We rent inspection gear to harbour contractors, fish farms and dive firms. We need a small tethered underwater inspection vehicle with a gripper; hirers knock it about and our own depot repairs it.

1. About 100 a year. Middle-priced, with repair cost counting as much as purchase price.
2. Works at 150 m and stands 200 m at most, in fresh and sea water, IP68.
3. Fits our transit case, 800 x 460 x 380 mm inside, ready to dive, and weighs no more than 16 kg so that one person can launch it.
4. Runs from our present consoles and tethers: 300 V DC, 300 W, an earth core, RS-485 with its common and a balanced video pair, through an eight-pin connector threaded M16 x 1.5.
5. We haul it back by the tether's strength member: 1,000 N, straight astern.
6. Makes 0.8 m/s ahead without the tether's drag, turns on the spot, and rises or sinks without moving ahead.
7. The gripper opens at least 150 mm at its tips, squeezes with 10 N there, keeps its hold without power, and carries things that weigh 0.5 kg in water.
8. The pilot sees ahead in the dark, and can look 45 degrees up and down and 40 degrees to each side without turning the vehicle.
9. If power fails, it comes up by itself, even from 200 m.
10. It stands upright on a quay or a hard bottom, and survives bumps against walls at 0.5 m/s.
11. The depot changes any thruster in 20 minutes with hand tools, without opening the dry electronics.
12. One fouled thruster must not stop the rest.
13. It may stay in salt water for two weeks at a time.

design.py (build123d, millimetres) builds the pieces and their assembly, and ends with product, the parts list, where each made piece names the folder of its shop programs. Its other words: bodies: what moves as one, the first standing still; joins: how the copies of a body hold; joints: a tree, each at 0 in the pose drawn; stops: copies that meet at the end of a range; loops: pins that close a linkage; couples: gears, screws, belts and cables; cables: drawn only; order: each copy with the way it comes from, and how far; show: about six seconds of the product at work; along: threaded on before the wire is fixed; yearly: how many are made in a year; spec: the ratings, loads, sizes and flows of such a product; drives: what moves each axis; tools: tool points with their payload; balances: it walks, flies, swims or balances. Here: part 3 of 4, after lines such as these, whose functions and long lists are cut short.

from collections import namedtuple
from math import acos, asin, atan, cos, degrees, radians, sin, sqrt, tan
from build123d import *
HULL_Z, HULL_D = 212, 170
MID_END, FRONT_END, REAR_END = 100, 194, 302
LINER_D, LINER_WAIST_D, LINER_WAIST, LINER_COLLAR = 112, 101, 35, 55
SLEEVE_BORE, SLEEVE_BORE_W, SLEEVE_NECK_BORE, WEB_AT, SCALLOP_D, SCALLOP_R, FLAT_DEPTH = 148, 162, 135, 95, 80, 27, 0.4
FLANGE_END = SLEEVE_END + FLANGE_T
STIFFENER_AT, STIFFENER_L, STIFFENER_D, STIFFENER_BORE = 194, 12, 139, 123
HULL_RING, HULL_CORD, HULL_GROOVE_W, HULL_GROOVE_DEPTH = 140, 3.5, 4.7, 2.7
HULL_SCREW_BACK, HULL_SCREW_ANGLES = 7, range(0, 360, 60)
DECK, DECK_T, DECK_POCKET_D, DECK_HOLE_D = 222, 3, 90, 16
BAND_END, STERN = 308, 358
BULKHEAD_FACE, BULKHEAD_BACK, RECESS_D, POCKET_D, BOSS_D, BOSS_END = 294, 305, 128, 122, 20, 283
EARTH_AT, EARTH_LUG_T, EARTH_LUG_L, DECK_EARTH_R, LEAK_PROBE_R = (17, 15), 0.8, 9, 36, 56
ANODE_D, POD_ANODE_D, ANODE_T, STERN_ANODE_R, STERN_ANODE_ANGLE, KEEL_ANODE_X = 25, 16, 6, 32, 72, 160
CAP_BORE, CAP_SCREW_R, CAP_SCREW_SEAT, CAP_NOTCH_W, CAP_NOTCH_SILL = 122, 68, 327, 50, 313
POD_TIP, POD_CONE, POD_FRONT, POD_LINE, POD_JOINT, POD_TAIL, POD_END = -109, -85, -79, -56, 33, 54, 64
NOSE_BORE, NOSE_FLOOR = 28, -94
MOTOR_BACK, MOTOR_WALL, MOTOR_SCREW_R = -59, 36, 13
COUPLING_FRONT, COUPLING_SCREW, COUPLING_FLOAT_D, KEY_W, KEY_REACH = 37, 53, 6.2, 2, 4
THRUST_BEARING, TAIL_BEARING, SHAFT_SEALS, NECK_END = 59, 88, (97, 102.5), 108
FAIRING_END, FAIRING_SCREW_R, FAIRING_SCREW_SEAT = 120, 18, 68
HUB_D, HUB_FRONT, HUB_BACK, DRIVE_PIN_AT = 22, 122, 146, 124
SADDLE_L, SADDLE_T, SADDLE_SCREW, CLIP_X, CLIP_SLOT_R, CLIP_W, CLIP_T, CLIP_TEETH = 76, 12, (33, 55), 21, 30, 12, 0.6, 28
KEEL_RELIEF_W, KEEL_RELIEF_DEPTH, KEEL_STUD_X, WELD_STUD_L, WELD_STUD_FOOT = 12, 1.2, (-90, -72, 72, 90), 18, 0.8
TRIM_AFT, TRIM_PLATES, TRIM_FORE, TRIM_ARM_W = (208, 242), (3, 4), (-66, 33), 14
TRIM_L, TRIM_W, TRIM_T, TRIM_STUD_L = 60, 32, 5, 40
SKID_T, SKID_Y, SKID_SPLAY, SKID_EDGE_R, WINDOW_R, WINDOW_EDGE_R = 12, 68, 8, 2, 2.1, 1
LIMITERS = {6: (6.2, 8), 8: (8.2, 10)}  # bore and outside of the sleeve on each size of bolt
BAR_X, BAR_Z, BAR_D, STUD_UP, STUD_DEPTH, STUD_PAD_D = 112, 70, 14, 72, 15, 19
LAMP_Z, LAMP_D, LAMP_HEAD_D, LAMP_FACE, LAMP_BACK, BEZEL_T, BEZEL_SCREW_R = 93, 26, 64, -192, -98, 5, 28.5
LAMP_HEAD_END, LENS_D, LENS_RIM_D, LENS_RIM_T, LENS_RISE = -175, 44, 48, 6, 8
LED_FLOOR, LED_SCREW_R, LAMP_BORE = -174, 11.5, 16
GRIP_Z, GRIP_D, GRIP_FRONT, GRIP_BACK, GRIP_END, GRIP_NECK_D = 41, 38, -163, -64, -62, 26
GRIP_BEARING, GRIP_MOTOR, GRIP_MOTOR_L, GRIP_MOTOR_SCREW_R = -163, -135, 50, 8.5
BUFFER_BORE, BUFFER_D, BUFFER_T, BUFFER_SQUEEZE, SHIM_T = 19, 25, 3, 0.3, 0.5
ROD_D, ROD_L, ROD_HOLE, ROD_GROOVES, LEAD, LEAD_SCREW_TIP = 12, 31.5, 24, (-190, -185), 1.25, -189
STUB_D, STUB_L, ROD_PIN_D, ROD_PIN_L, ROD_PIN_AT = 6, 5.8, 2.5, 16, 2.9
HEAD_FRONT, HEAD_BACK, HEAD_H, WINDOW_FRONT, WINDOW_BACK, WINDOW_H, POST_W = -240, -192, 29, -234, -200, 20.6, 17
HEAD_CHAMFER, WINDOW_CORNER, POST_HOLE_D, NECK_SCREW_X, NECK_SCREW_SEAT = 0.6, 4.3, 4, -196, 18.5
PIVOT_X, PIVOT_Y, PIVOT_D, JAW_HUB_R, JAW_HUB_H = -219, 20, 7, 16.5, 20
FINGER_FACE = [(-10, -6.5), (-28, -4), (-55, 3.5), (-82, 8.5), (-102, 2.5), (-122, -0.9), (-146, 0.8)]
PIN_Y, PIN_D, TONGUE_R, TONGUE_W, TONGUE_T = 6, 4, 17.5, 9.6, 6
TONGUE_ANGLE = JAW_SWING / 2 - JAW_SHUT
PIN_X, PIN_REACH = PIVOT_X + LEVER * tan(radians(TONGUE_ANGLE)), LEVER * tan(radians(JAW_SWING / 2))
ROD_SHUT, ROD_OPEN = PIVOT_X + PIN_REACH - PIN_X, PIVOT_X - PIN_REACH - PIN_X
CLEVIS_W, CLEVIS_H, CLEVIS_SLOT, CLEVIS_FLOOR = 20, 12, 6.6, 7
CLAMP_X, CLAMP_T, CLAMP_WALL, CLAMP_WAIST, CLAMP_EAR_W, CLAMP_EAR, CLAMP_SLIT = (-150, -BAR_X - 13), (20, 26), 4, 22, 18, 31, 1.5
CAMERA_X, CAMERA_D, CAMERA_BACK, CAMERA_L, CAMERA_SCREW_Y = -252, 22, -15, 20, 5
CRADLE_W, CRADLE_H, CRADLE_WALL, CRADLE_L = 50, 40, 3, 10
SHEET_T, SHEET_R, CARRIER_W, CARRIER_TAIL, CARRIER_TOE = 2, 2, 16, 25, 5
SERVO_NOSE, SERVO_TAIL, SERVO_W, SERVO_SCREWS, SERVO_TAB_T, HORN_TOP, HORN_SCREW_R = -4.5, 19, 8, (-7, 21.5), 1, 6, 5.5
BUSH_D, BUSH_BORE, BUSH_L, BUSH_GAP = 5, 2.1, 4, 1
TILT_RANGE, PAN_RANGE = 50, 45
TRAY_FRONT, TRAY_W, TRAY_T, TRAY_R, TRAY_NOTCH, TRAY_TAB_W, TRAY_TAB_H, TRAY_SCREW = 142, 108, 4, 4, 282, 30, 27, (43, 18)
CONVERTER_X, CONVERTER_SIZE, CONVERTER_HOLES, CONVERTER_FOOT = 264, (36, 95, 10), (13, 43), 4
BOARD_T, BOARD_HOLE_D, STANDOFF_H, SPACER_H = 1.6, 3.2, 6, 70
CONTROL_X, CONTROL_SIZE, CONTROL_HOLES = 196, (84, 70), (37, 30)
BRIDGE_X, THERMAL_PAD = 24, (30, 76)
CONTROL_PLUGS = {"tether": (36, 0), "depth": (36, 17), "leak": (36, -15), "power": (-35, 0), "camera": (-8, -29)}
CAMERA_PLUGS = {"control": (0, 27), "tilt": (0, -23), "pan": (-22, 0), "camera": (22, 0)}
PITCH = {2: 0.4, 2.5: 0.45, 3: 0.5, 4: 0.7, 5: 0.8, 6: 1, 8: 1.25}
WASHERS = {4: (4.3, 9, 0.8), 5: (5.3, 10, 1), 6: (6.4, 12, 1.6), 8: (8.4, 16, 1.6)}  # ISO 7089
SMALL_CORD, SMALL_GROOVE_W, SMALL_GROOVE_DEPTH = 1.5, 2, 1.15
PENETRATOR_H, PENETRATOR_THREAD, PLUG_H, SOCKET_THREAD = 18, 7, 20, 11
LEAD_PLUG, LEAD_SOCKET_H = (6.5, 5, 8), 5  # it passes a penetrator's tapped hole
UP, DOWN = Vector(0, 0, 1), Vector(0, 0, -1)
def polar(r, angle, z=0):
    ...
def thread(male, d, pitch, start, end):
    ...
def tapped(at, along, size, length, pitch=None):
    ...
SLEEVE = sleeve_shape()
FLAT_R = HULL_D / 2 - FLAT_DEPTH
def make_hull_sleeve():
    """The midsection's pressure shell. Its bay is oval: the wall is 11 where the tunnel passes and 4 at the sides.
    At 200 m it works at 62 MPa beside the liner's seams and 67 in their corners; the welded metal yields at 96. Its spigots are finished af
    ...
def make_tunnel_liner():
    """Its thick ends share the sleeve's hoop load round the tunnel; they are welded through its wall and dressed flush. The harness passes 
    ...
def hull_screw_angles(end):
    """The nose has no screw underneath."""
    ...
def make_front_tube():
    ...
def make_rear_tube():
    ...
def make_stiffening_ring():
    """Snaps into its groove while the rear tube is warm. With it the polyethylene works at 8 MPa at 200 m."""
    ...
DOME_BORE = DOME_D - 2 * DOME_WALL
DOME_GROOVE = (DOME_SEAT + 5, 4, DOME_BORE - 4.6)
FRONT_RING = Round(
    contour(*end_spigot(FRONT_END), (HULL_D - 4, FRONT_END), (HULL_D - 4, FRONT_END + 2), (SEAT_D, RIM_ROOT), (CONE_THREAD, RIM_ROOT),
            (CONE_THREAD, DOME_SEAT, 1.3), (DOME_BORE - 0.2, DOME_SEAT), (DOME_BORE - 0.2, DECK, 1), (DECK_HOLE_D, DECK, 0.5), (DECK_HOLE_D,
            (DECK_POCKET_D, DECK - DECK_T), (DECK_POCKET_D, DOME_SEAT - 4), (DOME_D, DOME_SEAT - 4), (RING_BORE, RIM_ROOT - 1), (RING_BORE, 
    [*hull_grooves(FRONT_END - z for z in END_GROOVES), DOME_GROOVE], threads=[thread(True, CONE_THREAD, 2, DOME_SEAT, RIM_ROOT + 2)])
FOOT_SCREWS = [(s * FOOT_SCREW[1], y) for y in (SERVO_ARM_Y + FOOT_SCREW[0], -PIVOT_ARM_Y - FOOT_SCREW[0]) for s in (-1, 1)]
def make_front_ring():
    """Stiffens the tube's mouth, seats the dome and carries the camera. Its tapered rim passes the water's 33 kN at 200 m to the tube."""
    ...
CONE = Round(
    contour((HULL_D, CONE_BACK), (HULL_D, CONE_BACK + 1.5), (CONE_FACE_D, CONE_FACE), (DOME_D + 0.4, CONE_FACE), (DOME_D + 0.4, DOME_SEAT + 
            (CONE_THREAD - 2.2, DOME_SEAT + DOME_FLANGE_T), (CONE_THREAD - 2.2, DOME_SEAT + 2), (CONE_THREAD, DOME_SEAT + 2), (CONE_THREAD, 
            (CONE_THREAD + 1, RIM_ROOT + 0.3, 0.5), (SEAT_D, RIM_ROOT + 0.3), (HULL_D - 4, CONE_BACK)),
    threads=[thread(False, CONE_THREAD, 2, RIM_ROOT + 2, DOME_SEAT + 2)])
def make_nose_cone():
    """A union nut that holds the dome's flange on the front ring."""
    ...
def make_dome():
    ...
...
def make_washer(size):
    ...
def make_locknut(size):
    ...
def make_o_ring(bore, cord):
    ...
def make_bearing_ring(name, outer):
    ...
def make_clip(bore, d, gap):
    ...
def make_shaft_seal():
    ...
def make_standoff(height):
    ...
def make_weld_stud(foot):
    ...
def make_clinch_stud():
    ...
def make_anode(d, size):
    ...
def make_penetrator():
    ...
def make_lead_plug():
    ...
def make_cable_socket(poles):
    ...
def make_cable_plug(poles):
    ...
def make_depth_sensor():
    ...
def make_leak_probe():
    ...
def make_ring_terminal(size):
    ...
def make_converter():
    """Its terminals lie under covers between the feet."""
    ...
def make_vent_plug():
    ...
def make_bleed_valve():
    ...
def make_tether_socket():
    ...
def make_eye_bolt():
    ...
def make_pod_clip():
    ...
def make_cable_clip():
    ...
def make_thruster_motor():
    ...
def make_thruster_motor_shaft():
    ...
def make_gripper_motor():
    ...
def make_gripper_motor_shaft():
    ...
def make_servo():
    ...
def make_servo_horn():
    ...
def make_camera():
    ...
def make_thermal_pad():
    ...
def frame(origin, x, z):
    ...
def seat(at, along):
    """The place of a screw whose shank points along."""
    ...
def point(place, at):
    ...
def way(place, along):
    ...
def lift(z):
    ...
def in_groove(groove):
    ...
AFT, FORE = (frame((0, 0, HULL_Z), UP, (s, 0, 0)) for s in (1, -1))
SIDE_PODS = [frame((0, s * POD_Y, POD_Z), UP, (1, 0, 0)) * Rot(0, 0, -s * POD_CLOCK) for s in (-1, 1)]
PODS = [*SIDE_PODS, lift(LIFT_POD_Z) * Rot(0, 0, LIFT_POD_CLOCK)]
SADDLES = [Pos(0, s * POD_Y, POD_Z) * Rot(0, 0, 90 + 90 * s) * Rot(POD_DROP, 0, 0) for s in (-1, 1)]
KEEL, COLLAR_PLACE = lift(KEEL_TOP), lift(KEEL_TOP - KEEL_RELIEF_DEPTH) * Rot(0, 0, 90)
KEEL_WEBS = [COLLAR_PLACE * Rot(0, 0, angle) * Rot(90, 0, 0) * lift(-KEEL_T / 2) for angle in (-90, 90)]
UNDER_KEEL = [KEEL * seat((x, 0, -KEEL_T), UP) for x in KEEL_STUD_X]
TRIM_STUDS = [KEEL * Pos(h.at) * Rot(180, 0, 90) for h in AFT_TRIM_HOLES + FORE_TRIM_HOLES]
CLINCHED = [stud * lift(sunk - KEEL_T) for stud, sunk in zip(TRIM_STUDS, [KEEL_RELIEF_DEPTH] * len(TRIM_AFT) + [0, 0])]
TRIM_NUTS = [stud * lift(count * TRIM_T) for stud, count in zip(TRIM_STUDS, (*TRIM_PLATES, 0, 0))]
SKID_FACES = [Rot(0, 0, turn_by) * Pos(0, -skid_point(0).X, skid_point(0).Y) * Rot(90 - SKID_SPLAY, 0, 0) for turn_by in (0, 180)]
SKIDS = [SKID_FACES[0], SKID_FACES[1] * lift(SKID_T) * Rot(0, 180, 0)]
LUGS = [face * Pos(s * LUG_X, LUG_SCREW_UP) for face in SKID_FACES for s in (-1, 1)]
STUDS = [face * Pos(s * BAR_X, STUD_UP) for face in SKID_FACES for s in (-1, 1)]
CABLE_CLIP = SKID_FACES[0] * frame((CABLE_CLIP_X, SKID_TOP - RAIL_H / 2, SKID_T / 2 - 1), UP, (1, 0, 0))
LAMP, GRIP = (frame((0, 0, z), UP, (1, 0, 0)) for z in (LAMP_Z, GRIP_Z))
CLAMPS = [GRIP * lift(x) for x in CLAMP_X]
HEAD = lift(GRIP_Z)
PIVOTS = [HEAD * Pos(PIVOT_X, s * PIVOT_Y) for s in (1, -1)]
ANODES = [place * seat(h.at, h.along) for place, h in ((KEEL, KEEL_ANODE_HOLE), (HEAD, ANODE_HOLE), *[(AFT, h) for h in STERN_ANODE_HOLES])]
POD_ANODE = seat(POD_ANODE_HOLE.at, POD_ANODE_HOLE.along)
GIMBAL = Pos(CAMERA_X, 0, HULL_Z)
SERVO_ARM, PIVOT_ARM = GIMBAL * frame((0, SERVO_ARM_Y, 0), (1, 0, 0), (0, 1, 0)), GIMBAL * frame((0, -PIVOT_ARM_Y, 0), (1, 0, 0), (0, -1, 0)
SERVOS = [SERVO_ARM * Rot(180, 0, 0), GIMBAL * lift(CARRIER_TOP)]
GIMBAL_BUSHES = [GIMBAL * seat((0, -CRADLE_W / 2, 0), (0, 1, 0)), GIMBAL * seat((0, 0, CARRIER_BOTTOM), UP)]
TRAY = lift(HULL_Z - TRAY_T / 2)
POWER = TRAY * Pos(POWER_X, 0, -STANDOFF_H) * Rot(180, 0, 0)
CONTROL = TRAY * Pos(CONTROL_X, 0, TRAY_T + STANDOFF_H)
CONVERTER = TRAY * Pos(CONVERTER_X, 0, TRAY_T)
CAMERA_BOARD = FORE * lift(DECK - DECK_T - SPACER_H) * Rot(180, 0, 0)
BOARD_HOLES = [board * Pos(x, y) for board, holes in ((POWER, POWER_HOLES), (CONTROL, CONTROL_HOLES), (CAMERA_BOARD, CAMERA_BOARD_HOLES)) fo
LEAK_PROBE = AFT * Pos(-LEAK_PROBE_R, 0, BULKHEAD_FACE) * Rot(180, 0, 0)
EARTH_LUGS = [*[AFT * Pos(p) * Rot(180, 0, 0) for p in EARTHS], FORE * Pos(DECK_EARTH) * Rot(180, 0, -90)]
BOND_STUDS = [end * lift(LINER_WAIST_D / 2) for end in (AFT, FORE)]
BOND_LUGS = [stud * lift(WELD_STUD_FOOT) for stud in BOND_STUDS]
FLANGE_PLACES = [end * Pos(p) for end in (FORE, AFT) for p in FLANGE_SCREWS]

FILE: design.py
HULL_SCREWS = [[place * seat(polar(HULL_D / 2, a, end - HULL_SCREW_BACK), polar(-1, a)) for a in hull_screw_angles(end)] for place, end in ((FORE, FRONT_END), (AFT, REAR_END))]
PENETRATORS = [*[pod * seat(GLAND_HOLE.at, GLAND_HOLE.along) for pod in PODS], LAMP * lift(LAMP_BACK), GRIP * lift(GRIP_END)]
LEAD_PLUGS = [*[pod * lift(MOTOR_BACK - LEAD_PLUG[2]) for pod in PODS], LAMP * lift(LED_FLOOR), GRIP * lift(GRIP_MOTOR + GRIP_MOTOR_L)]
SOCKETS = [AFT * Pos(p) for p in PORTS]
POLES = {"Lamp": 3, "Gripper": 4, "Cable": 2}  # so that only the thrusters' plugs fit one another's sockets

if __name__ == "__main__":
    nose, barrel, tail, housing, shaft, coupling = make_pod_nose(), make_pod_barrel(), make_pod_tail(), make_bearing_housing(), make_propeller_shaft(), make_coupling()
    struts, duct, saddle, skid, lug, jaw = make_strut_fairing(), make_duct(), make_pod_saddle(), make_skid(), make_skid_lug(), make_jaw()
    pivot_bush, gimbal_bush, servo, horn, penetrator = make_pivot_bush(), make_gimbal_bush(), make_servo(), make_servo_horn(), make_penetrator()
    motor, motor_shaft, seal, valve = make_thruster_motor(), make_thruster_motor_shaft(), make_shaft_seal(), make_bleed_valve()
    pod_clip = make_pod_clip()

    def copies(piece, places):
        return [place * piece for place in places]

    def in_pods(piece, *places, pods=PODS):
        return [pod * place * piece for pod in pods for place in places or [Pos()]]

    assembly = Compound(children=[
        AFT * make_hull_sleeve(),  # Hull sleeve-1
        lift(HULL_Z) * make_tunnel_liner(),  # Tunnel liner-1
        lift(HULL_Z + FLAT_R) * Rot(90, 0, 0) * make_handle(),  # Handle-1
        *copies(saddle, SADDLES),  # Pod saddle
        *copies(make_cap_screw(3, 6), [p * seat(h.at, h.along) for p, h in zip(SADDLES, SADDLE_HOLES)]),  # Saddle screw
        *copies(lug, LUGS),  # Skid lug
        *copies(make_weld_stud(7.5), [Pos(x, 0, HULL_Z - HULL_D / 2) for x in KEEL_STUD_X]),  # Keel stud
        *copies(make_weld_stud(12), [p * Rot(180, 0, 0) for p in BOND_STUDS]),  # Bond stud
        *copies(make_ring_terminal(6), BOND_LUGS),  # Bond lug
        *copies(make_washer(6), [p * lift(EARTH_LUG_T) for p in BOND_LUGS]),  # Bond washer
        *copies(make_locknut(6), [p * lift(EARTH_LUG_T + WASHERS[6][2]) for p in BOND_LUGS]),  # Bond nut
        FORE * make_front_tube(),  # Front tube-1
        AFT * make_rear_tube(),  # Rear tube-1
        AFT * lift(STIFFENER_AT + 0.1) * make_stiffening_ring(),  # Stiffening ring-1
        FORE * make_front_ring(),  # Front ring-1
        FORE * make_nose_cone(),  # Nose cone-1
        FORE * make_dome(),  # Dome-1
        AFT * make_rear_bulkhead(),  # Rear bulkhead-1
        AFT * make_stern_cap(),  # Stern cap-1
        *copies(make_o_ring(HULL_RING, HULL_CORD), [place * in_groove(g) for place, grooves in ((AFT, SLEEVE.grooves), (FORE, FRONT_RING.grooves[:2]), (AFT, BULKHEAD.grooves)) for g in grooves]),  # Hull O-ring
        FORE * in_groove(DOME_GROOVE) * make_o_ring(DOME_BORE - 6, 3),  # Dome O-ring-1
        *copies(make_washer(5), [p * lift(FLANGE_END) for p in FLANGE_PLACES]),  # Flange washer
        *copies(make_cap_screw(5, 16), [p * lift(FLANGE_END + WASHERS[5][2]) for p in FLANGE_PLACES]),  # Flange screw
        *copies(make_flush_screw(4, 18), [p for places in HULL_SCREWS for p in places]),  # Hull screw
        *copies(make_washer(4), [AFT * Pos(p) * lift(CAP_SCREW_SEAT) for p in CAP_SCREWS]),  # Cap washer
        *copies(make_cap_screw(4, 25), [AFT * Pos(p) * lift(CAP_SCREW_SEAT + WASHERS[4][2]) for p in CAP_SCREWS]),  # Cap screw
        *copies(penetrator, PENETRATORS),  # Penetrator
        *copies(make_lead_plug(), LEAD_PLUGS),  # Lead plug
        SOCKETS[0] * make_cable_socket(POLES["Lamp"]),  # Lamp socket-1
        SOCKETS[0] * make_cable_plug(POLES["Lamp"]),  # Lamp plug-1
        SOCKETS[1] * make_cable_socket(POLES["Gripper"]),  # Gripper socket-1
        SOCKETS[1] * make_cable_plug(POLES["Gripper"]),  # Gripper plug-1
        *copies(make_cable_socket(POLES["Cable"]), SOCKETS[2:]),  # Cable socket
        *copies(make_cable_plug(POLES["Cable"]), SOCKETS[2:]),  # Cable plug
        AFT * Pos(DEPTH_PORT) * make_depth_sensor(),  # Depth sensor-1
        LEAK_PROBE * make_leak_probe(),  # Leak probe-1
        *copies(make_ring_terminal(4), EARTH_LUGS),  # Earth lug
        *copies(make_cap_screw(4, 6), [p * lift(EARTH_LUG_T) for p in EARTH_LUGS]),  # Earth screw
        AFT * Pos(VENT) * make_vent_plug(),  # Vent plug-1
        AFT * Pos(TETHER) * make_tether_socket(),  # Tether socket-1
        AFT * lift(BULKHEAD_BACK) * make_eye_bolt(),  # Eye bolt-1
        KEEL * make_keel(),  # Keel-1
        KEEL * make_fore_keel(),  # Fore keel-1
        *copies(make_keel_web(), KEEL_WEBS),  # Keel web
        COLLAR_PLACE * make_thruster_collar(),  # Thruster collar-1
        *copies(make_washer(6), UNDER_KEEL),  # Keel washer
        *copies(make_locknut(6), [p * lift(WASHERS[6][2]) for p in UNDER_KEEL]),  # Keel nut
        *copies(make_clinch_stud(), CLINCHED),  # Trim stud

        *copies(make_trim_weight(), [p * lift(k * TRIM_T) for p, count in zip(TRIM_STUDS, TRIM_PLATES) for k in range(count)]),  # Trim weight
        *copies(make_anode(ANODE_D, 6), ANODES),  # Anode
        *copies(make_flush_screw(6, 10), [p * lift(ANODE_T) for p in ANODES]),  # Anode screw
        *copies(make_washer(6), TRIM_NUTS),  # Trim washer
        *copies(make_locknut(6), [p * lift(WASHERS[6][2]) for p in TRIM_NUTS]),  # Trim nut
        COLLAR_PLACE * seat(COLLAR_SCREW, (0, 1, 0)) * make_cap_screw(4, 18),  # Collar screw-1
        *copies(pod_clip, [p * frame((s * CLIP_X, 0, 0), (0, 1, 0), (1, 0, 0)) for p in SADDLES for s in (-1, 1)]),  # Pod clip
        *in_pods(nose),  # Pod nose
        *in_pods(barrel),  # Pod barrel
        *in_pods(tail),  # Pod tail
        *in_pods(housing),  # Bearing housing
        *in_pods(shaft),  # Propeller shaft
        *in_pods(coupling),  # Coupling
        *in_pods(motor),  # Thruster motor
        *in_pods(motor_shaft),  # Thruster motor shaft
        *in_pods(make_bearing_ring("608", True), lift(THRUST_BEARING)),  # Thrust bearing outer
        *in_pods(make_bearing_ring("608", False), lift(THRUST_BEARING)),  # Thrust bearing inner
        *in_pods(make_bearing_ring("688", True), lift(TAIL_BEARING)),  # Tail bearing outer
        *in_pods(make_bearing_ring("688", False), lift(TAIL_BEARING)),  # Tail bearing inner
        *in_pods(make_bearing_nut()),  # Bearing nut
        *in_pods(seal, *map(lift, SHAFT_SEALS)),  # Shaft seal
        *in_pods(make_o_ring(NOSE_BORE - 2 * SMALL_CORD, SMALL_CORD), in_groove(NOSE.grooves[0])),  # Nose O-ring
        *in_pods(make_o_ring(BARREL_JOINT[2] - 2 * SMALL_CORD, SMALL_CORD), in_groove(TAIL.grooves[0])),  # Tail O-ring
        *in_pods(make_o_ring(TAIL_JOINT[2] - 2 * SMALL_CORD, SMALL_CORD), in_groove(HOUSING.grooves[0])),  # Housing O-ring
        *in_pods(valve, seat(VALVE_HOLE.at, VALVE_HOLE.along)),  # Bleed valve
        *in_pods(make_anode(POD_ANODE_D, 3), POD_ANODE),  # Pod anode
        *in_pods(make_flush_screw(3, 10), POD_ANODE * lift(ANODE_T)),  # Pod anode screw
        *in_pods(make_cap_screw(3, 12), *[seat(p, UP) for p in NOSE_SCREWS]),  # Nose screw
        *in_pods(make_cap_screw(3, 8), *map(Pos, MOTOR_SCREWS)),  # Motor screw
        *in_pods(make_set_screw(4, 5), seat((7.5, 0, COUPLING_SCREW), (-1, 0, 0))),  # Coupling set screw
        *in_pods(struts, pods=SIDE_PODS),  # Strut fairing
        PODS[2] * make_tunnel_fairing(),  # Tunnel fairing-1
        *in_pods(make_cap_screw(3, 10), *[Pos(p) * lift(FAIRING_SCREW_SEAT) for p in FAIRING_SCREWS]),  # Fairing screw
        *in_pods(make_ring(3, 4, -4, 0), *[seat(h.at + h.along * 0.1, h.along) for h in STRUT_HOLES], pods=SIDE_PODS),  # Strut insert
        *in_pods(duct, pods=SIDE_PODS),  # Duct
        *in_pods(make_cap_screw(3, 10), *[seat(h.at, h.along) for h in DUCT_HOLES], pods=SIDE_PODS),  # Duct screw
        PODS[0] * make_port_propeller(),  # Port propeller-1
        PODS[1] * make_starboard_propeller(),  # Starboard propeller-1
        PODS[2] * make_lift_propeller(),  # Lift propeller-1
        *in_pods(make_rod(3, 0, 16), seat((-8, 0, DRIVE_PIN_AT), (-1, 0, 0))),  # Drive pin
        *in_pods(make_washer(6), lift(HUB_BACK)),  # Propeller washer
        *in_pods(make_locknut(6), lift(HUB_BACK + WASHERS[6][2])),  # Propeller nut
        *copies(skid, SKIDS),  # Skid
        Pos(-BAR_X, 0, BAR_Z) * make_front_bar(),  # Front bar-1
        Pos(BAR_X, 0, BAR_Z) * make_rear_bar(),  # Rear bar-1
        *copies(make_ring(*LIMITERS[6], 0, SKID_T), LUGS),  # Skid sleeve
        *copies(make_washer(6), [p * lift(SKID_T) for p in LUGS]),  # Skid washer
        *copies(make_cap_screw(6, 25), [p * lift(SKID_T + WASHERS[6][2]) for p in LUGS]),  # Skid screw
        *copies(make_rod(8, -40, 0), [p * lift(40 - STUD_DEPTH) for p in STUDS]),  # Bar stud
        *copies(make_ring(*LIMITERS[8], 0, SKID_T), STUDS),  # Bar sleeve
        *copies(make_washer(8), [p * lift(z) for z in (SKID_T, -WASHERS[8][2]) for p in STUDS]),  # Bar washer
        *copies(make_locknut(8), [p * lift(SKID_T + WASHERS[8][2]) for p in STUDS]),  # Bar nut
        CABLE_CLIP * make_cable_clip(),  # Cable clip-1
        CLAMPS[0] * make_front_clamp(),  # Front clamp-1
        CLAMPS[1] * make_rear_clamp(),  # Rear clamp-1
        *copies(make_cap_screw(4, 16), [place * seat(p, (0, -1, 0)) for place, t in zip(CLAMPS, CLAMP_T) for p in pinch_screws(t)]),  # Pinch screw
        *copies(make_set_screw(4, 4), [place * seat((LAMP_UP, 0.03 - LAMP_RING_R, t / 2), (0, 1, 0)) for place, t in zip(CLAMPS, CLAMP_T)]),  # Lamp set screw
        CLAMPS[1] * seat(ROLL_SCREW_HOLE.at + ROLL_SCREW_HOLE.along * 0.02, ROLL_SCREW_HOLE.along) * make_set_screw(4, 4),  # Roll screw-1
        CLAMPS[1] * Pos(BAR_UP, 0, CLAMP_T[1]) * make_cap_screw(4, 18),  # Bar screw-1
        LAMP * make_lamp_body(),  # Lamp body-1
        LAMP * make_lamp_bezel(),  # Lamp bezel-1
        LAMP * make_reflector(),  # Reflector-1
        LAMP * make_lens(),  # Lens-1
        LAMP * make_led_module(),  # LED module-1
        LAMP * in_groove(LAMP_BODY.bore_grooves[0]) * make_o_ring(LENS_RIM_D, SMALL_CORD),  # Lens O-ring-1
        *copies(make_cap_screw(2.5, 8), [LAMP * seat(p, UP) for p in BEZEL_SCREWS]),  # Bezel screw
        *copies(make_cap_screw(2.5, 6), [LAMP * seat(p + DOWN * BOARD_T, UP) for p in LED_SCREWS]),  # LED screw
        GRIP * make_gripper_tube(),  # Gripper tube-1
        GRIP * make_gripper_cap(),  # Gripper cap-1
        *copies(make_cap_screw(3, 6), [GRIP * seat(h.at + h.along * 0.02, h.along) for h in GRIP_TUBE_HOLES]),  # Gripper cap screw
        GRIP * make_gripper_neck(),  # Gripper neck-1
        GRIP * lift(NECK_FRONT) * make_rod_bush(),  # Rod bush-1
        GRIP * make_motor_carrier(),  # Motor carrier-1
        GRIP * make_lead_screw(),  # Lead screw-1
        GRIP * make_push_rod(),  # Push rod-1
        GRIP * make_gripper_motor(),  # Gripper motor-1
        GRIP * make_gripper_motor_shaft(),  # Gripper motor shaft-1
        GRIP * lift(GRIP_BEARING) * make_bearing_ring("6000", True),  # Screw bearing outer-1
        GRIP * lift(GRIP_BEARING) * make_bearing_ring("6000", False),  # Screw bearing inner-1
        GRIP * lift(GRIP_BEARING - 1.03) * make_clip(8, 16, 6.6),  # E clip-1
        *copies(make_ring(BUFFER_BORE, BUFFER_D, 0, BUFFER_T), [GRIP * lift(z - BUFFER_SQUEEZE / 2) for z in BUFFERS]),  # Buffer
        *copies(make_ring(BUFFER_BORE, 25.9, 0, SHIM_T), [GRIP * lift(z) for z in SHIMS]),  # Buffer shim
        *copies(make_cap_screw(3, 6), [GRIP * seat(p, UP) for p in GRIP_MOTOR_SCREWS]),  # Gripper motor screw
        *copies(make_o_ring(GRIP_SEAL_D - 2 * SMALL_CORD, SMALL_CORD), [GRIP * in_groove(shape.grooves[0]) for shape in (GRIP_NECK, GRIP_CAP)]),  # Gripper O-ring
        *copies(make_o_ring(ROD_D, SMALL_CORD), [GRIP * in_groove(g) for g in GRIP_NECK.bore_grooves]),  # Rod O-ring
        HEAD * make_gripper_head(),  # Gripper head-1
        HEAD * seat((NECK_SCREW_X, -22, 0), NECK_SCREW_HOLE.along) * make_cap_screw(3, 12),  # Neck screw-1
        HEAD * Pos(PIN_X, 0) * make_clevis(),  # Clevis-1
        *copies(make_rod(PIN_D, 0, CLEVIS_H), [HEAD * Pos(PIN_X, s * PIN_Y, -CLEVIS_H / 2) for s in (1, -1)]),  # Clevis pin
        HEAD * seat((ROD_FRONT - ROD_PIN_AT, 0, 0), (0, -1, 0)) * make_ring(1.5, ROD_PIN_D + 0.06, -ROD_PIN_L / 2, ROD_PIN_L / 2),  # Rod pin-1
        *copies(jaw, [PIVOTS[0], PIVOTS[1] * Rot(180, 0, 0)]),  # Jaw
        *copies(pivot_bush, PIVOTS),  # Pivot bush
        *copies(make_ring(PIVOT_D, 14, 0, 0.2), [p * Rot(side, 0, 0) * lift(JAW_HUB_H / 2 + 0.02) for p in PIVOTS for side in (0, 180)]),  # Thrust washer
        *copies(make_cap_screw(4, 35), [p * lift(HEAD_H / 2) for p in PIVOTS]),  # Pivot screw
        SERVO_ARM * make_servo_arm(),  # Servo arm-1
        PIVOT_ARM * make_pivot_arm(),  # Pivot arm-1
        GIMBAL * make_camera_cradle(),  # Camera cradle-1
        GIMBAL * make_camera_carrier(),  # Camera carrier-1
        GIMBAL * frame((CAMERA_BACK, 0, 0), UP, (-1, 0, 0)) * make_camera(),  # Camera-1
        *copies(servo, SERVOS),  # Servo
        *copies(horn, SERVOS),  # Servo horn
        *copies(gimbal_bush, GIMBAL_BUSHES),  # Gimbal bush
        *copies(make_cap_screw(2, 6), [p * lift(BUSH_L) for p in GIMBAL_BUSHES]),  # Gimbal screw
        *copies(make_cap_screw(2, 3), [p * Pos(x, 0, SERVO_TAB_T) for p in SERVOS for x in SERVO_SCREWS]),  # Servo screw
        *copies(make_cap_screw(2, 5), [p * Pos(0, s * HORN_SCREW_R, HORN_TOP + CRADLE_WALL) for p in SERVOS for s in (-1, 1)]),  # Horn screw
        *copies(make_cap_screw(2, 5), [GIMBAL * seat((CAMERA_BACK + SHEET_T, s * CAMERA_SCREW_Y, 0), (-1, 0, 0)) for s in (-1, 1)]),  # Camera screw
        *copies(make_cap_screw(3, 5), [FORE * Pos(x, y, DECK + SHEET_T) for x, y in FOOT_SCREWS]),  # Arm screw
        TRAY * make_tray(),  # Tray-1
        *copies(make_cap_screw(4, 10), [AFT * seat(p + DOWN * TRAY_T, UP) for p in TRAY_SCREWS]),  # Tray screw
        CONVERTER * make_converter(),  # Converter-1
        *copies(make_cap_screw(3, 8), [TRAY * Pos(x, y, TRAY_T + CONVERTER_FOOT) for x, y in CONVERTER_SCREWS]),  # Converter screw
        POWER * make_power_board(),  # Power board-1
        CONTROL * make_control_board(),  # Control board-1
        CAMERA_BOARD * make_camera_board(),  # Camera board-1
        POWER * Pos(BRIDGE_X, 0, -STANDOFF_H - 0.4) * make_thermal_pad(),  # Thermal pad-1
        *copies(make_standoff(STANDOFF_H), [p * lift(-STANDOFF_H) for p in BOARD_HOLES[:8]]),  # Standoff
        *copies(make_standoff(SPACER_H), [p * lift(-SPACER_H) for p in BOARD_HOLES[8:]]),  # Spacer
        *copies(make_cap_screw(3, 5), [p * lift(BOARD_T) for p in BOARD_HOLES]),  # Board screw
    ])

# ---------------------------------------------------------------- product

AL, SS, POM, BRONZE = "aluminium 6061-T6", "stainless steel 316", "acetal (POM)", "phosphor bronze"
PE = "HDPE"
ORANGE, BLACK, GREY, DARK, BRIGHT = "#f58c0a paint", "#1c1b1d plastic", "#8b9396 aluminium", "#3c4042 aluminium", "stainless steel"
X, Y, Z = [1, 0, 0], [0, 1, 0], [0, 0, 1]
FWD, PORTWARD, BELOW = [-1, 0, 0], [0, -1, 0], [0, 0, -1]


def made(name, material, finish, shape=None, **more):
    threads = {"threads": list(shape.threads)} if shape else {}
    return {name: {"folder": name.lower().replace(" ", "_"), "material": material, "finish": finish, **threads, **more}}


def bought(name, what, finish=BRIGHT, **more):
    return {name: {"bought": what, "finish": finish, **more}}


def screw(name, what):
    return bought(name, what, material=SS)


def o_ring(name, bore, cord=SMALL_CORD):
    return bought(name, f"ORING {bore:g}x{cord:g}", "black rubber", material="rubber NBR")


def weld_stud(name, what):
    return bought(name, what, "aluminium", material="aluminium 5052-H32", threads=[thread(True, 6, 1, -2, -WELD_STUD_L)])


def threads_of(holes):
    return [{"male": False, "d": h.tap, "pitch": h.pitch or PITCH[h.tap], "from": list(h.at), "to": list(h.at + h.along * h.thread)} for h in holes]


def names(name, count, group=0):
    return [f"{name}-{group * count + k + 1}" for k in range(count)]


def put(what, side=None, travel=30, **more):
    step = {"put": [what] if isinstance(what, str) else what, **more}
    return {**step, "from": list(side), "travel": travel} if side else step


def each(what, places, travel=30):
    """One step a copy, each coming down its own z."""
    return [put(name, way(place, UP), travel) for name, place in zip(what, places)]


def group(name, *steps):
    return {"group": name, "steps": list(steps)}


def underwater_pair(name):
    ways = f"{POLES[name]} poles, keyed, 10 A"
    return {**bought(f"{name} socket", f"underwater bulkhead socket M10x1, {ways}, with face seal", material=SS, grams=11, threads=[thread(True, 10, 1, 0, -SOCKET_THREAD), thread(True, 10, 1, 12, 4)]),
            **bought(f"{name} plug", f"underwater cable plug with locking sleeve, {ways}", "black plastic", grams=4, threads=[thread(False, 10, 1, 5, 12)])}


def pod_steps(k):
    pod, n = PODS[k], k + 1
    ahead, astern, top = way(pod, DOWN), way(pod, UP), way(pod, X)
    radial = [pod * seat(h.at, h.along) for h in DUCT_HOLES]
    struts = [group(f"struts {n}", put(f"Strut fairing-{n}"), *each(names("Strut insert", 8, k), radial, 12))] * (k < 2)
    neck = [put(f"@struts {n}" if k < 2 else "Tunnel fairing-1", astern, 100), put(names("Fairing screw", 2, k), astern, 50)]
    keel = [put("@keel", astern, 230), put("Collar screw-1", X)] * (k == 2)
    duct = [put(f"Duct-{n}", astern, 60), *each(names("Duct screw", 8, k), radial, 12)] * (k < 2)
    return [
        *struts,
        group(f"shaft {n}", put(f"Propeller shaft-{n}"), put([f"Thrust bearing inner-{n}", f"Thrust bearing outer-{n}"], ahead), put([f"Tail bearing inner-{n}", f"Tail bearing outer-{n}"], astern, 80)),
        group(f"coupled shaft {n}", put(f"@shaft {n}"), put(f"Coupling-{n}", ahead), put(f"Coupling set screw-{n}", top, 12)),
        group(f"housing {n}", put(f"Bearing housing-{n}"), put(f"Housing O-ring-{n}", ahead), put(f"@coupled shaft {n}", ahead, 130), put(f"Bearing nut-{n}", ahead),
              *[put(seal, astern, 70) for seal in names("Shaft seal", 2, k)]),
        group(f"nose {n}", put(f"Pod nose-{n}"), put(f"Nose O-ring-{n}", astern), put(f"Penetrator-{n}", way(pod, FWD))),
        group(f"pod {n}", put(f"Pod tail-{n}"), put(f"Tail O-ring-{n}", ahead), put([f"Thruster motor-{n}", f"Thruster motor shaft-{n}"], ahead, 40), put(names("Motor screw", 4, k), astern),
              put(f"@housing {n}", astern), put(f"Pod barrel-{n}", ahead, 100), put(f"Bleed valve-{n}", top), put(f"Lead plug-{n}", ahead), put(f"@nose {n}", ahead), put(names("Nose screw", 4, k), ahead, 40),
              *[put(f"{piece}-{n}", way(pod, FWD), 15) for piece in ("Pod anode", "Pod anode screw")],
              *neck, *keel, put(f"Drive pin-{n}", top), put(PROPELLERS[k], astern, 45), put(f"Propeller washer-{n}", astern), put(f"Propeller nut-{n}", astern), *duct),
    ]


def stud_steps(*ends):
    """A cross bar's studs, with their inner washers."""
    return [put(name, way(STUDS[k], UP)) for k in ends for name in (f"Bar stud-{k + 1}", f"Bar washer-{k + 5}")]


def skid_steps(k):
    return [put(what, way(SKID_FACES[k], UP)) for what in (f"Skid-{k + 1}", *[names(piece, 2, k) for piece in ("Skid sleeve", "Skid washer", "Skid screw")])]


def cable(d, finish, *points, bodies=()):
    """Points are places or (place, direction); a place alone takes its direction from its neighbours."""
    at = [Vector(p[0] if len(p) == 2 else p) for p in points]
    ways = [Vector(p[1]) if len(p) == 2 else (at[k + 1] - at[k]).normalized() + (at[k] - at[k - 1]).normalized() for k, p in enumerate(points)]
    on = ["frame"] * (len(at) - len(bodies)) + list(bodies)
    return {"d": d, "finish": finish, "through": [[body, list(p), list(w.normalized())] for body, p, w in zip(on, at, ways)]}


def leaving(k):
    """Where a cable leaves a penetrator."""
    return point(PENETRATORS[k], UP * PENETRATOR_H), way(PENETRATORS[k], UP)


def inside(place, depth=PENETRATOR_THREAD):
    return point(place, DOWN * depth), way(place, DOWN)


def plug(board, at, arriving=True, above=0):
    return point(board, (*at, BOARD_T + above)), way(board, DOWN if arriving else UP)


def stern_loop(k, y, low):
    """Up through the stern cap's notch and round to the k-th port."""
    port = SOCKETS[k].position
    return [((BULKHEAD_BACK, y, low), X), ((STERN - 23, y, low + 14), (1, 0, 1)), ((STERN - 10, (y + port.Y) / 2, port.Z - 23), (0, port.Y - y, 45)), (point(SOCKETS[k], UP * PLUG_H), FWD)]


def past_ballast(y, z):
    return [((x, y, z), X) for x in (TRIM_AFT[0] - TRIM_W / 2, TRIM_AFT[-1] + TRIM_W / 2)]


def thruster_cable(k, s, port):
    return cable(7, YELLOW, leaving(k), (-62, s * 118, 140), (-15, s * 84, 138), (38, s * 44, 131), (95, s * 25, 124), *past_ballast(s * 28, 126.5), *stern_loop(port, s * 8, 114))


def coil(place, r, start, end, angles):
    """Slack in a lead: points on a helix about a place's z."""
    return [point(place, polar(r, a, start + (end - start) * k / (len(angles) - 1))) for k, a in enumerate(angles)]


def motor_leads(k):
    start = inside(PENETRATORS[k])
    return [cable(1.6, colour, (Vector(start[0]) + Vector(way(PODS[k], Y)) * s * 1.2, start[1]), *coil(PODS[k], 5, POD_CONE, POD_FRONT + 5, range(90 * s, 90 * s + 271, 90)),
                  (point(LEAD_PLUGS[k], (1.5 * s, 0, 0)), way(PODS[k], UP))) for s, colour in ((1, RED), (-1, "black rubber"))]


def tool_lead(k, *slack):
    """The twin lead in the lamp or the gripper."""
    return cable(1.5, RED, inside(PENETRATORS[k]), *slack, (point(LEAD_PLUGS[k], UP * LEAD_PLUG[2]), FWD))


def into(board, at):
    return plug(board, at, above=14), plug(board, at)


def from_tether(up, side):
    return point(AFT * Pos(TETHER), (up, side, -13)), FWD


def terminal(s, heading):
    """The converter's inlet (-1) or outlet (1)."""
    return point(CONVERTER, (0, s * CONVERTER_HOLES[1], CONVERTER_SIZE[2] + 2)), heading


def harness():
    """It has a coil on each side of the tunnel, so that stern and nose draw out before they are unplugged."""
    x, y = CONTROL_PLUGS["camera"]
    aft, fore = (coil(place, 38, 112, 80, range(0, -241 * s, -60 * s)) for place, s in ((AFT, 1), (FORE, -1)))
    beside = [((s * LINER_WAIST, -(LINER_WAIST_D + SLEEVE_BORE_W) / 4, HULL_Z), FWD) for s in (1, -1)]
    return [plug(CONTROL, (x, y), False), ((CONTROL_X + x - 18, y, HULL_Z + 30), FWD), (140, -22, HULL_Z + 36), *aft, *beside, *fore[::-1], (-118, -28, HULL_Z + 22), *into(CAMERA_BOARD, CAMERA_PLUGS["control"])]


def crimped(lug, size, arriving=True):
    """A lead's end in a ring terminal."""
    return point(lug, (size + EARTH_LUG_L, 0, 2)), way(lug, FWD if arriving else X)


def bond_lead(k, wound, *points):
    """From a stud on the liner to one end of the hull; its slack is wound inside the harness's coil."""
    return cable(2, GREEN, crimped(BOND_LUGS[k], 6, False), *coil((AFT, FORE)[k], 25, 62, 116, range(-30, -wound, -60)), *points, crimped(EARTH_LUGS[k + 1], 4))


def through_deck(name, y, z):
    """From a plug on the camera board, round through its middle and the deck's hole."""
    start = Vector(plug(CAMERA_BOARD, CAMERA_PLUGS[name])[0])
    return [plug(CAMERA_BOARD, CAMERA_PLUGS[name], False), ((start.X + 13, (start.Y + y) / 2, (start.Z + HULL_Z + z) / 2), (0, y - start.Y, HULL_Z + z - start.Z)), ((start.X, y, HULL_Z + z), FWD), ((-DECK + 1, y, HULL_Z + z), FWD)]


YELLOW, BROWN, RED, GREEN = "#f2c018 rubber", "#9a5a1e rubber", "#c0281e rubber", "#6aa832 rubber"
SERVO_CORES = ((-1.25, BROWN), (0, RED), (1.25, YELLOW))
PROPELLERS = ["Port propeller-1", "Starboard propeller-1", "Lift propeller-1"]
THRUSTERS = ["port propeller", "starboard propeller", "lift propeller"]
THRUSTER_MOTOR = "DC gear motor 35 mm, 24 V 80 W, 5.8:1, 1490 rpm, 0.38 N m"  # the propeller takes 0.25, and the lip seals up to 0.10 at 200 m
GRIPPER_MOTOR = "DC gear motor 25 mm, 24 V 8 W, 34:1, 190 rpm, 0.3 N m"
SERVO = "metal-gear micro servo 23.5 x 8 x 17, 5 V, 0.2 N m"
ROD_AT = [PIN_X, 0, GRIP_Z]

product = {
    "name": "Inspection ROV with gripper",
    "yearly": 100,
    "balances": True,  # it swims
    "pieces": {
        **made("Hull sleeve", AL, ORANGE), **made("Tunnel liner", AL, ORANGE, inside="#1c1b1d paint"), **made("Handle", AL, ORANGE), **made("Pod saddle", AL, ORANGE), **made("Skid lug", AL, ORANGE),

        **made("Front tube", PE, BLACK), **made("Rear tube", PE, BLACK), **made("Stiffening ring", AL, "aluminium"), **made("Front ring", AL, DARK, FRONT_RING), **made("Nose cone", PE, BLACK, CONE),
        **made("Rear bulkhead", AL, GREY), **made("Stern cap", PE, BLACK), **made("Keel", AL, ORANGE), **made("Trim weight", SS, BRIGHT), **made("Thruster collar", AL, ORANGE),
        **made("Fore keel", AL, ORANGE), **made("Keel web", AL, ORANGE),
        **made("Pod nose", AL, DARK), **made("Pod barrel", AL, GREY, BARREL), **made("Pod tail", AL, GREY, TAIL), **made("Bearing housing", AL, GREY, HOUSING),
        **made("Propeller shaft", SS, BRIGHT, SHAFT), **made("Coupling", AL, "aluminium"), **made("Bearing nut", AL, "aluminium", BEARING_NUT), **made("Strut fairing", "PA12", BLACK), **made("Tunnel fairing", "PA12", BLACK), **made("Duct", POM, BLACK),
        **made("Port propeller", "PA12", "#e8780a plastic"), **made("Starboard propeller", "PA12", "#e8780a plastic"), **made("Lift propeller", "PA12", "#e8780a plastic"),
        **made("Skid", PE, "#f2f3f0 plastic"), **made("Front bar", AL, ORANGE, threads=threads_of(BAR_HOLES)), **made("Rear bar", AL, ORANGE, threads=threads_of(BAR_HOLES)),
        **made("Front clamp", AL, ORANGE), **made("Rear clamp", AL, ORANGE),
        **made("Lamp body", AL, DARK, LAMP_BODY), **made("Lamp bezel", AL, "#5c6264 aluminium"), **made("Reflector", AL, "polished aluminium"),
        **made("Gripper tube", AL, "aluminium", GRIP_TUBE), **made("Gripper cap", AL, "aluminium", GRIP_CAP), **made("Gripper neck", AL, "aluminium", GRIP_NECK), **made("Motor carrier", AL, "aluminium", MOTOR_CARRIER),
        **made("Lead screw", SS, BRIGHT, LEAD_SCREW), **made("Rod bush", POM, BLACK), **made("Push rod", BRONZE, "bronze", PUSH_ROD), **made("Clevis", SS, BRIGHT),
        **made("Gripper head", AL, "#7d807c aluminium", threads=threads_of(HEAD_HOLES)), **made("Jaw", SS, BRIGHT), **made("Pivot bush", BRONZE, "bronze"),
        **made("Servo arm", "stainless steel 304", BRIGHT), **made("Pivot arm", "stainless steel 304", BRIGHT), **made("Camera carrier", "stainless steel 304", BRIGHT),
        **made("Camera cradle", AL, "aluminium"), **made("Gimbal bush", BRONZE, "bronze"), **made("Tray", "aluminium 5052-H32", "aluminium"),
        **made("Power board", "FR4", "green plastic"), **made("Control board", "FR4", "green plastic"), **made("Camera board", "FR4", "green plastic"),
        **bought("Dome", "flanged acrylic pressure dome 110 x 5", "clear", material="acrylic"),
        **bought("Lens", "plano-convex glass lens 48 with rim", "clear", material="glass"),
        **bought("LED module", "LED module 12 V 10 W on a 30 mm aluminium board", "white plastic", grams=4),
        **bought("Camera", "camera 700 TVL, 12 V 1 W", "black plastic", grams=14, threads=threads_of(tapped((0, s * CAMERA_SCREW_Y, 0), UP, 2, 5) for s in (-1, 1))),
        **bought("Servo", SERVO, "aluminium", grams=8), **bought("Servo horn", SERVO, "aluminium", grams=1, threads=threads_of(tapped((0, s * HORN_SCREW_R, HORN_TOP), DOWN, 2, 2) for s in (-1, 1))),
        **bought("Thruster motor", THRUSTER_MOTOR, "zinc steel", grams=400, threads=threads_of(tapped((p.X, p.Y, POD_JOINT), DOWN, 3, 6) for p in MOTOR_SCREWS)),
        **bought("Thruster motor shaft", THRUSTER_MOTOR, grams=5),
        **bought("Gripper motor", GRIPPER_MOTOR, "zinc steel", grams=85, threads=threads_of(tapped((p.X, p.Y, GRIP_MOTOR), UP, 3, 5) for p in GRIP_MOTOR_SCREWS)),
        **bought("Gripper motor shaft", GRIPPER_MOTOR, grams=2),
        **bought("Thrust bearing outer", "BEARING 608"), **bought("Thrust bearing inner", "BEARING 608"), **bought("Tail bearing outer", "BEARING 688"), **bought("Tail bearing inner", "BEARING 688"),
        **bought("Screw bearing outer", "BEARING 6000"), **bought("Screw bearing inner", "BEARING 6000"),
        **bought("Rod pin", "spring pin ISO 8752 2.5 x 16", material=SS), **bought("E clip", "DIN6799 8", material="stainless spring steel 301"),
        **bought("Skid sleeve", "spacer sleeve 8 x 6.2 x 12", material=SS), **bought("Bar sleeve", "spacer sleeve 10 x 8.2 x 12", material=SS),
        **bought("Shaft seal", "pressure lip seal 8 x 16 x 5, 25 bar", "black rubber", material="rubber FKM"),
        **o_ring("Hull O-ring", HULL_RING, HULL_CORD), **o_ring("Dome O-ring", DOME_BORE - 6, 3), **o_ring("Nose O-ring", NOSE_BORE - 2 * SMALL_CORD),
        **o_ring("Tail O-ring", BARREL_JOINT[2] - 2 * SMALL_CORD), **o_ring("Housing O-ring", TAIL_JOINT[2] - 2 * SMALL_CORD), **o_ring("Gripper O-ring", GRIP_SEAL_D - 2 * SMALL_CORD),
        **o_ring("Rod O-ring", ROD_D), **o_ring("Lens O-ring", LENS_RIM_D),
        **bought("Penetrator", "potted cable penetrator M10x1 with face seal", DARK, material=AL, grams=7, threads=[thread(True, 10, 1, 0, -PENETRATOR_THREAD)]),
        **underwater_pair("Cable"), **underwater_pair("Lamp"), **underwater_pair("Gripper"), **bought("Lead plug", "keyed plug, 2 poles, 5 A", "white plastic", grams=0.4),
        **bought("Converter", "isolated chassis-mount DC/DC converter, 200-420 V to 24 V 15 A, with input fuse, filter and current limit", "black plastic", grams=110),
        **bought("Depth sensor", "pressure sensor 30 bar, M10x1 with face seal, 5 V, I2C", material=SS, grams=14, threads=[thread(True, 10, 1, 0, -SOCKET_THREAD)]),
        **bought("Leak probe", "self-adhesive water probe 16 x 6", "#2a62b0 plastic", grams=0.5), **bought("Earth lug", "crimped ring terminal M4", material="copper"),
        **bought("Bond lug", "crimped ring terminal M6", material="copper"),
        **bought("Anode", "zinc disc anode 25 x 6", "zinc steel", material="zinc"), **bought("Pod anode", "zinc disc anode 16 x 6", "zinc steel", material="zinc"),
        **bought("Buffer", "rubber washer 19 x 25 x 3, 80 Shore A", "black rubber", material="rubber NBR"), **bought("Buffer shim", "shim ring DIN 988 19 x 26 x 0.5", material="spring steel"),
        **weld_stud("Keel stud", "weld stud ISO 13918 M6x18, AlMg3"), **weld_stud("Bond stud", "earthing weld stud M6x18 with a 12 flange, AlMg3"),
        **bought("Vent plug", "vacuum test plug M10x1 with face seal", "#b02018 aluminium", material=AL, grams=6, threads=[thread(True, 10, 1, 0, -10)]),
        **bought("Bleed valve", "bleed valve M6 with face seal", material=SS, grams=6, threads=[thread(True, 6, 1, 0, -7)]),
        **bought("Tether socket", "underwater bulkhead connector M16x1.5, 8 pins, 600 V 5 A, with face seal", material=SS, grams=50, threads=[thread(True, 16, 1.5, 0, -13)]),
        **bought("Eye bolt", "eye bolt DIN 580 M8, 140 kg", material=SS, threads=[thread(True, 8, 1.25, 0, -13)]),
        **bought("Pod clip", "worm-drive hose clip 40-60 x 12", material=SS, flexible=True),
        **bought("Cable clip", "worm-drive hose clip 25-40 x 12", material=SS, flexible=True),
        **bought("Standoff", "hexagon standoff M3 x 6, male and female", "brass", material="brass C360", threads=[thread(True, 3, 0.5, 0, -4), thread(False, 3, 0.5, STANDOFF_H, STANDOFF_H - 5)]),
        **bought("Spacer", "hexagon standoff M3 x 70, male and female", "aluminium", material=AL, threads=[thread(True, 3, 0.5, 0, -4), thread(False, 3, 0.5, SPACER_H, SPACER_H - 5)]),
        **bought("Thrust washer", "PTFE thrust washer 7 x 14 x 0.2", "white plastic", material="PTFE"),
        **bought("Thermal pad", "soft thermal gap pad 30 x 76 x 7", "#8090b0 rubber", material="silicone"),
        **screw("Strut insert", "INSERT M3x4"), **screw("Trim stud", "STUD M6x40"),
        # Screws, studs and the threaded joints of pods and gripper go in with thread locker; those that enter aluminium in the wet, with an insulating one.
        # Those of the anodes, the earth and bond lugs, the keel and the pods' noses go in bare, and the seats under them are masked from paint and anodising.
        **screw("Flange washer", "ISO7089 M5"), **screw("Flange screw", "ISO4762 M5x16"), **screw("Hull screw", "ISO10642 M4x18"),
        **screw("Cap washer", "ISO7089 M4"), **screw("Bond washer", "ISO7089 M6"), **screw("Bond nut", "ISO7040 M6"), **screw("Pod anode screw", "ISO10642 M3x10"), **screw("Skid washer", "ISO7089 M6"),
        **screw("Cap screw", "ISO4762 M4x25"), **screw("Keel washer", "ISO7089 M6"), **screw("Keel nut", "ISO7040 M6"), **screw("Trim washer", "ISO7089 M6"), **screw("Trim nut", "ISO7040 M6"),
        **screw("Anode screw", "ISO10642 M6x10"), **screw("Saddle screw", "ISO4762 M3x6"), **screw("Collar screw", "ISO4762 M4x18"), **screw("Nose screw", "ISO4762 M3x12"), **screw("Motor screw", "ISO4762 M3x8"),
        **screw("Coupling set screw", "ISO4026 M4x5"), **screw("Fairing screw", "ISO4762 M3x10"), **screw("Duct screw", "ISO4762 M3x10"), **screw("Drive pin", "ISO2338 3x16"),
        **screw("Propeller washer", "ISO7089 M6"), **screw("Propeller nut", "ISO7040 M6"), **screw("Skid screw", "ISO4762 M6x25"), **screw("Bar stud", "ROD M8x40"),
        **screw("Bar washer", "ISO7089 M8"), **screw("Bar nut", "ISO7040 M8"), **screw("Pinch screw", "ISO4762 M4x16"), **screw("Lamp set screw", "ISO4026 M4x4"), **screw("Roll screw", "ISO4026 M4x4"), **screw("Bar screw", "ISO4762 M4x18"),
        **screw("Bezel screw", "ISO4762 M2.5x8"), **screw("LED screw", "ISO4762 M2.5x6"), **screw("Neck screw", "ISO4762 M3x12"), **screw("Gripper cap screw", "ISO4762 M3x6"), **screw("Gripper motor screw", "ISO4762 M3x6"),
        **screw("Clevis pin", "ISO2338 4x12"), **screw("Pivot screw", "ISO4762 M4x35"), **screw("Gimbal screw", "ISO4762 M2x6"),
        **screw("Servo screw", "ISO4762 M2x3"), **screw("Horn screw", "ISO4762 M2x5"), **screw("Camera screw", "ISO4762 M2x5"), **screw("Arm screw", "ISO4762 M3x5"),
        **screw("Tray screw", "ISO4762 M4x10"), **screw("Converter screw", "ISO4762 M3x8"), **screw("Earth screw", "ISO4762 M4x6"), **screw("Board screw", "ISO4762 M3x5"),
    },
    "bodies": {
        "frame": ["Hull sleeve-1"],
        **{name: [PROPELLERS[k], *[f"{piece}-{k + 1}" for piece in ("Propeller shaft", "Coupling", "Coupling set screw", "Thruster motor shaft", "Thrust bearing inner", "Tail bearing inner", "Drive pin", "Propeller washer", "Propeller nut")]]
           for k, name in enumerate(THRUSTERS)},
        "cradle": ["Camera cradle-1", "Servo horn-1", "Servo horn-2", *names("Horn screw", 4), "Gimbal bush-1", "Gimbal screw-1"],
        "camera": ["Camera carrier-1", "Camera-1", "Servo-2", *names("Servo screw", 2, 1), *names("Camera screw", 2), "Gimbal bush-2", "Gimbal screw-2"],
        "lead screw": ["Lead screw-1", "Gripper motor shaft-1", "Screw bearing inner-1", "E clip-1"],
        "rod": ["Push rod-1", "Clevis-1", "Rod pin-1", *names("Clevis pin", 2)],
        "starboard jaw": ["Jaw-1"],
        "port jaw": ["Jaw-2"],
    },
    "joins": [
        ["Tunnel liner-1", "Hull sleeve-1", "weld"],  # TIG, right through the wall
        *[[piece, "Hull sleeve-1", "weld"] for piece in ("Handle-1", *names("Pod saddle", 2), *names("Skid lug", 4))],  # TIG fillets
        *[[web, piece, "weld"] for web, keel in zip(names("Keel web", 2), ("Keel-1", "Fore keel-1")) for piece in (keel, "Thruster collar-1")],  # TIG fillets, in a jig
        *[[stud, "Hull sleeve-1", "weld"] for stud in names("Keel stud", 4)], *[[stud, "Tunnel liner-1", "weld"] for stud in names("Bond stud", 2)],  # shot on in a jig
        *[[stud, "Keel-1" if k < len(TRIM_AFT) else "Fore keel-1", "press"] for k, stud in enumerate(names("Trim stud", len(TRIM_STUDS)))], ["Stiffening ring-1", "Rear tube-1", "snap"],
        *[[insert, f"Strut fairing-{k + 1}", "press"] for k in range(2) for insert in names("Strut insert", 8, k)],  # knurled and melted in
        ["Thermal pad-1", "Tray-1", "glue"], ["Leak probe-1", "Rear bulkhead-1", "glue"],  # both are self-adhesive
        *[[lead, unit, "press"] for lead, unit in zip(names("Lead plug", 5), (*names("Thruster motor", 3), "LED module-1", "Gripper motor-1"))],
        *[[ring, holder, "press"] for k, holder in enumerate(("Hull sleeve-1", "Hull sleeve-1", "Front ring-1", "Rear bulkhead-1")) for ring in names("Hull O-ring", 2, k)],
        ["Dome O-ring-1", "Front ring-1", "press"],  # it and the hull's O-rings are only stretched into their grooves
        *[[f"{bearing} bearing inner-{n}", f"Propeller shaft-{n}", "press"] for n in (1, 2, 3) for bearing in ("Thrust", "Tail")],
        *[[seal, f"Bearing housing-{k + 1}", "press"] for k in range(3) for seal in names("Shaft seal", 2, k)],
        *[[clip, f"{piece}-{k + 1}", "clamp"] for k in range(2) for clip in names("Pod clip", 2, k) for piece in ("Pod barrel", "Pod saddle")],
        ["Thruster collar-1", "Pod barrel-3", "clamp"], ["Cable clip-1", "Skid-1", "clamp"],
        ["Front clamp-1", "Gripper tube-1", "clamp"], ["Rear clamp-1", "Gripper tube-1", "clamp"],
        ["Screw bearing inner-1", "Lead screw-1", "press"], ["E clip-1", "Lead screw-1", "snap"], *[[pin, "Clevis-1", "press"] for pin in names("Clevis pin", 2)],
        ["Rod pin-1", "Clevis-1", "press"], ["Rod pin-1", "Push rod-1", "press"], ["Rod bush-1", "Gripper neck-1", "press"],
    ],
    "joints": [
        *[{"name": name, "type": "hinge", "on": "frame", "moves": name, "at": point(pod, UP * THRUST_BEARING), "axis": way(pod, UP)} for name, pod in zip(THRUSTERS, PODS)],
        {"name": "camera tilt", "type": "hinge", "on": "frame", "moves": "cradle", "at": list(GIMBAL.position), "axis": Y, "range": [-TILT_RANGE, TILT_RANGE]},
        {"name": "camera pan", "type": "hinge", "on": "cradle", "moves": "camera", "at": list(GIMBAL.position), "axis": Z, "range": [-PAN_RANGE, PAN_RANGE]},
        {"name": "grip", "type": "slide", "on": "frame", "moves": "rod", "at": ROD_AT, "axis": X, "range": [ROD_OPEN, ROD_SHUT]},
        {"name": "lead screw", "type": "hinge", "on": "frame", "moves": "lead screw", "at": point(GRIP, UP * GRIP_BEARING), "axis": X},
        {"name": "starboard jaw", "type": "hinge", "on": "frame", "moves": "starboard jaw", "at": list(PIVOTS[0].position), "axis": Z},
        {"name": "port jaw", "type": "hinge", "on": "frame", "moves": "port jaw", "at": list(PIVOTS[1].position), "axis": BELOW},
    ],
    "stops": [{"joint": "grip", "at": ROD_SHUT, "between": ["Jaw-1", "Jaw-2"]}, {"joint": "grip", "at": ROD_OPEN, "between": ["Clevis-1", "Gripper head-1"]}],
    "loops": [{"type": "slot", "between": [jaw, "rod"], "at": [PIN_X, s * PIN_Y, GRIP_Z], "axis": Z, "along": [sin(radians(TONGUE_ANGLE)), -s * cos(radians(TONGUE_ANGLE)), 0]} for jaw, s in (("starboard jaw", 1), ("port jaw", -1))],
    "couples": [{"follows": "lead screw", "drive": "grip", "ratio": -360 / LEAD, "between": ["Lead screw-1", "Push rod-1"]}],
    "drives": [
        *[{"joint": name, "by": [f"Thruster motor-{k + 1}", f"Thruster motor shaft-{k + 1}"], "rated": 0.38, "peak": 0.42, "speed": 8940} for k, name in enumerate(THRUSTERS)],
        *[{"joint": name, "by": [f"Servo-{n}", f"Servo horn-{n}"], "rated": 0.07, "peak": 0.2, "speed": 60} for n, name in ((1, "camera tilt"), (2, "camera pan"))],
        {"joint": "grip", "by": ["Gripper motor-1", "Gripper motor shaft-1"], "rated": 300, "peak": 450, "speed": 4},
    ],
    "tools": [{"on": "Gripper head-1", "at": [PIVOT_X + FINGER_FACE[3][0], 0, GRIP_Z], "payload_kg": 0.5}],
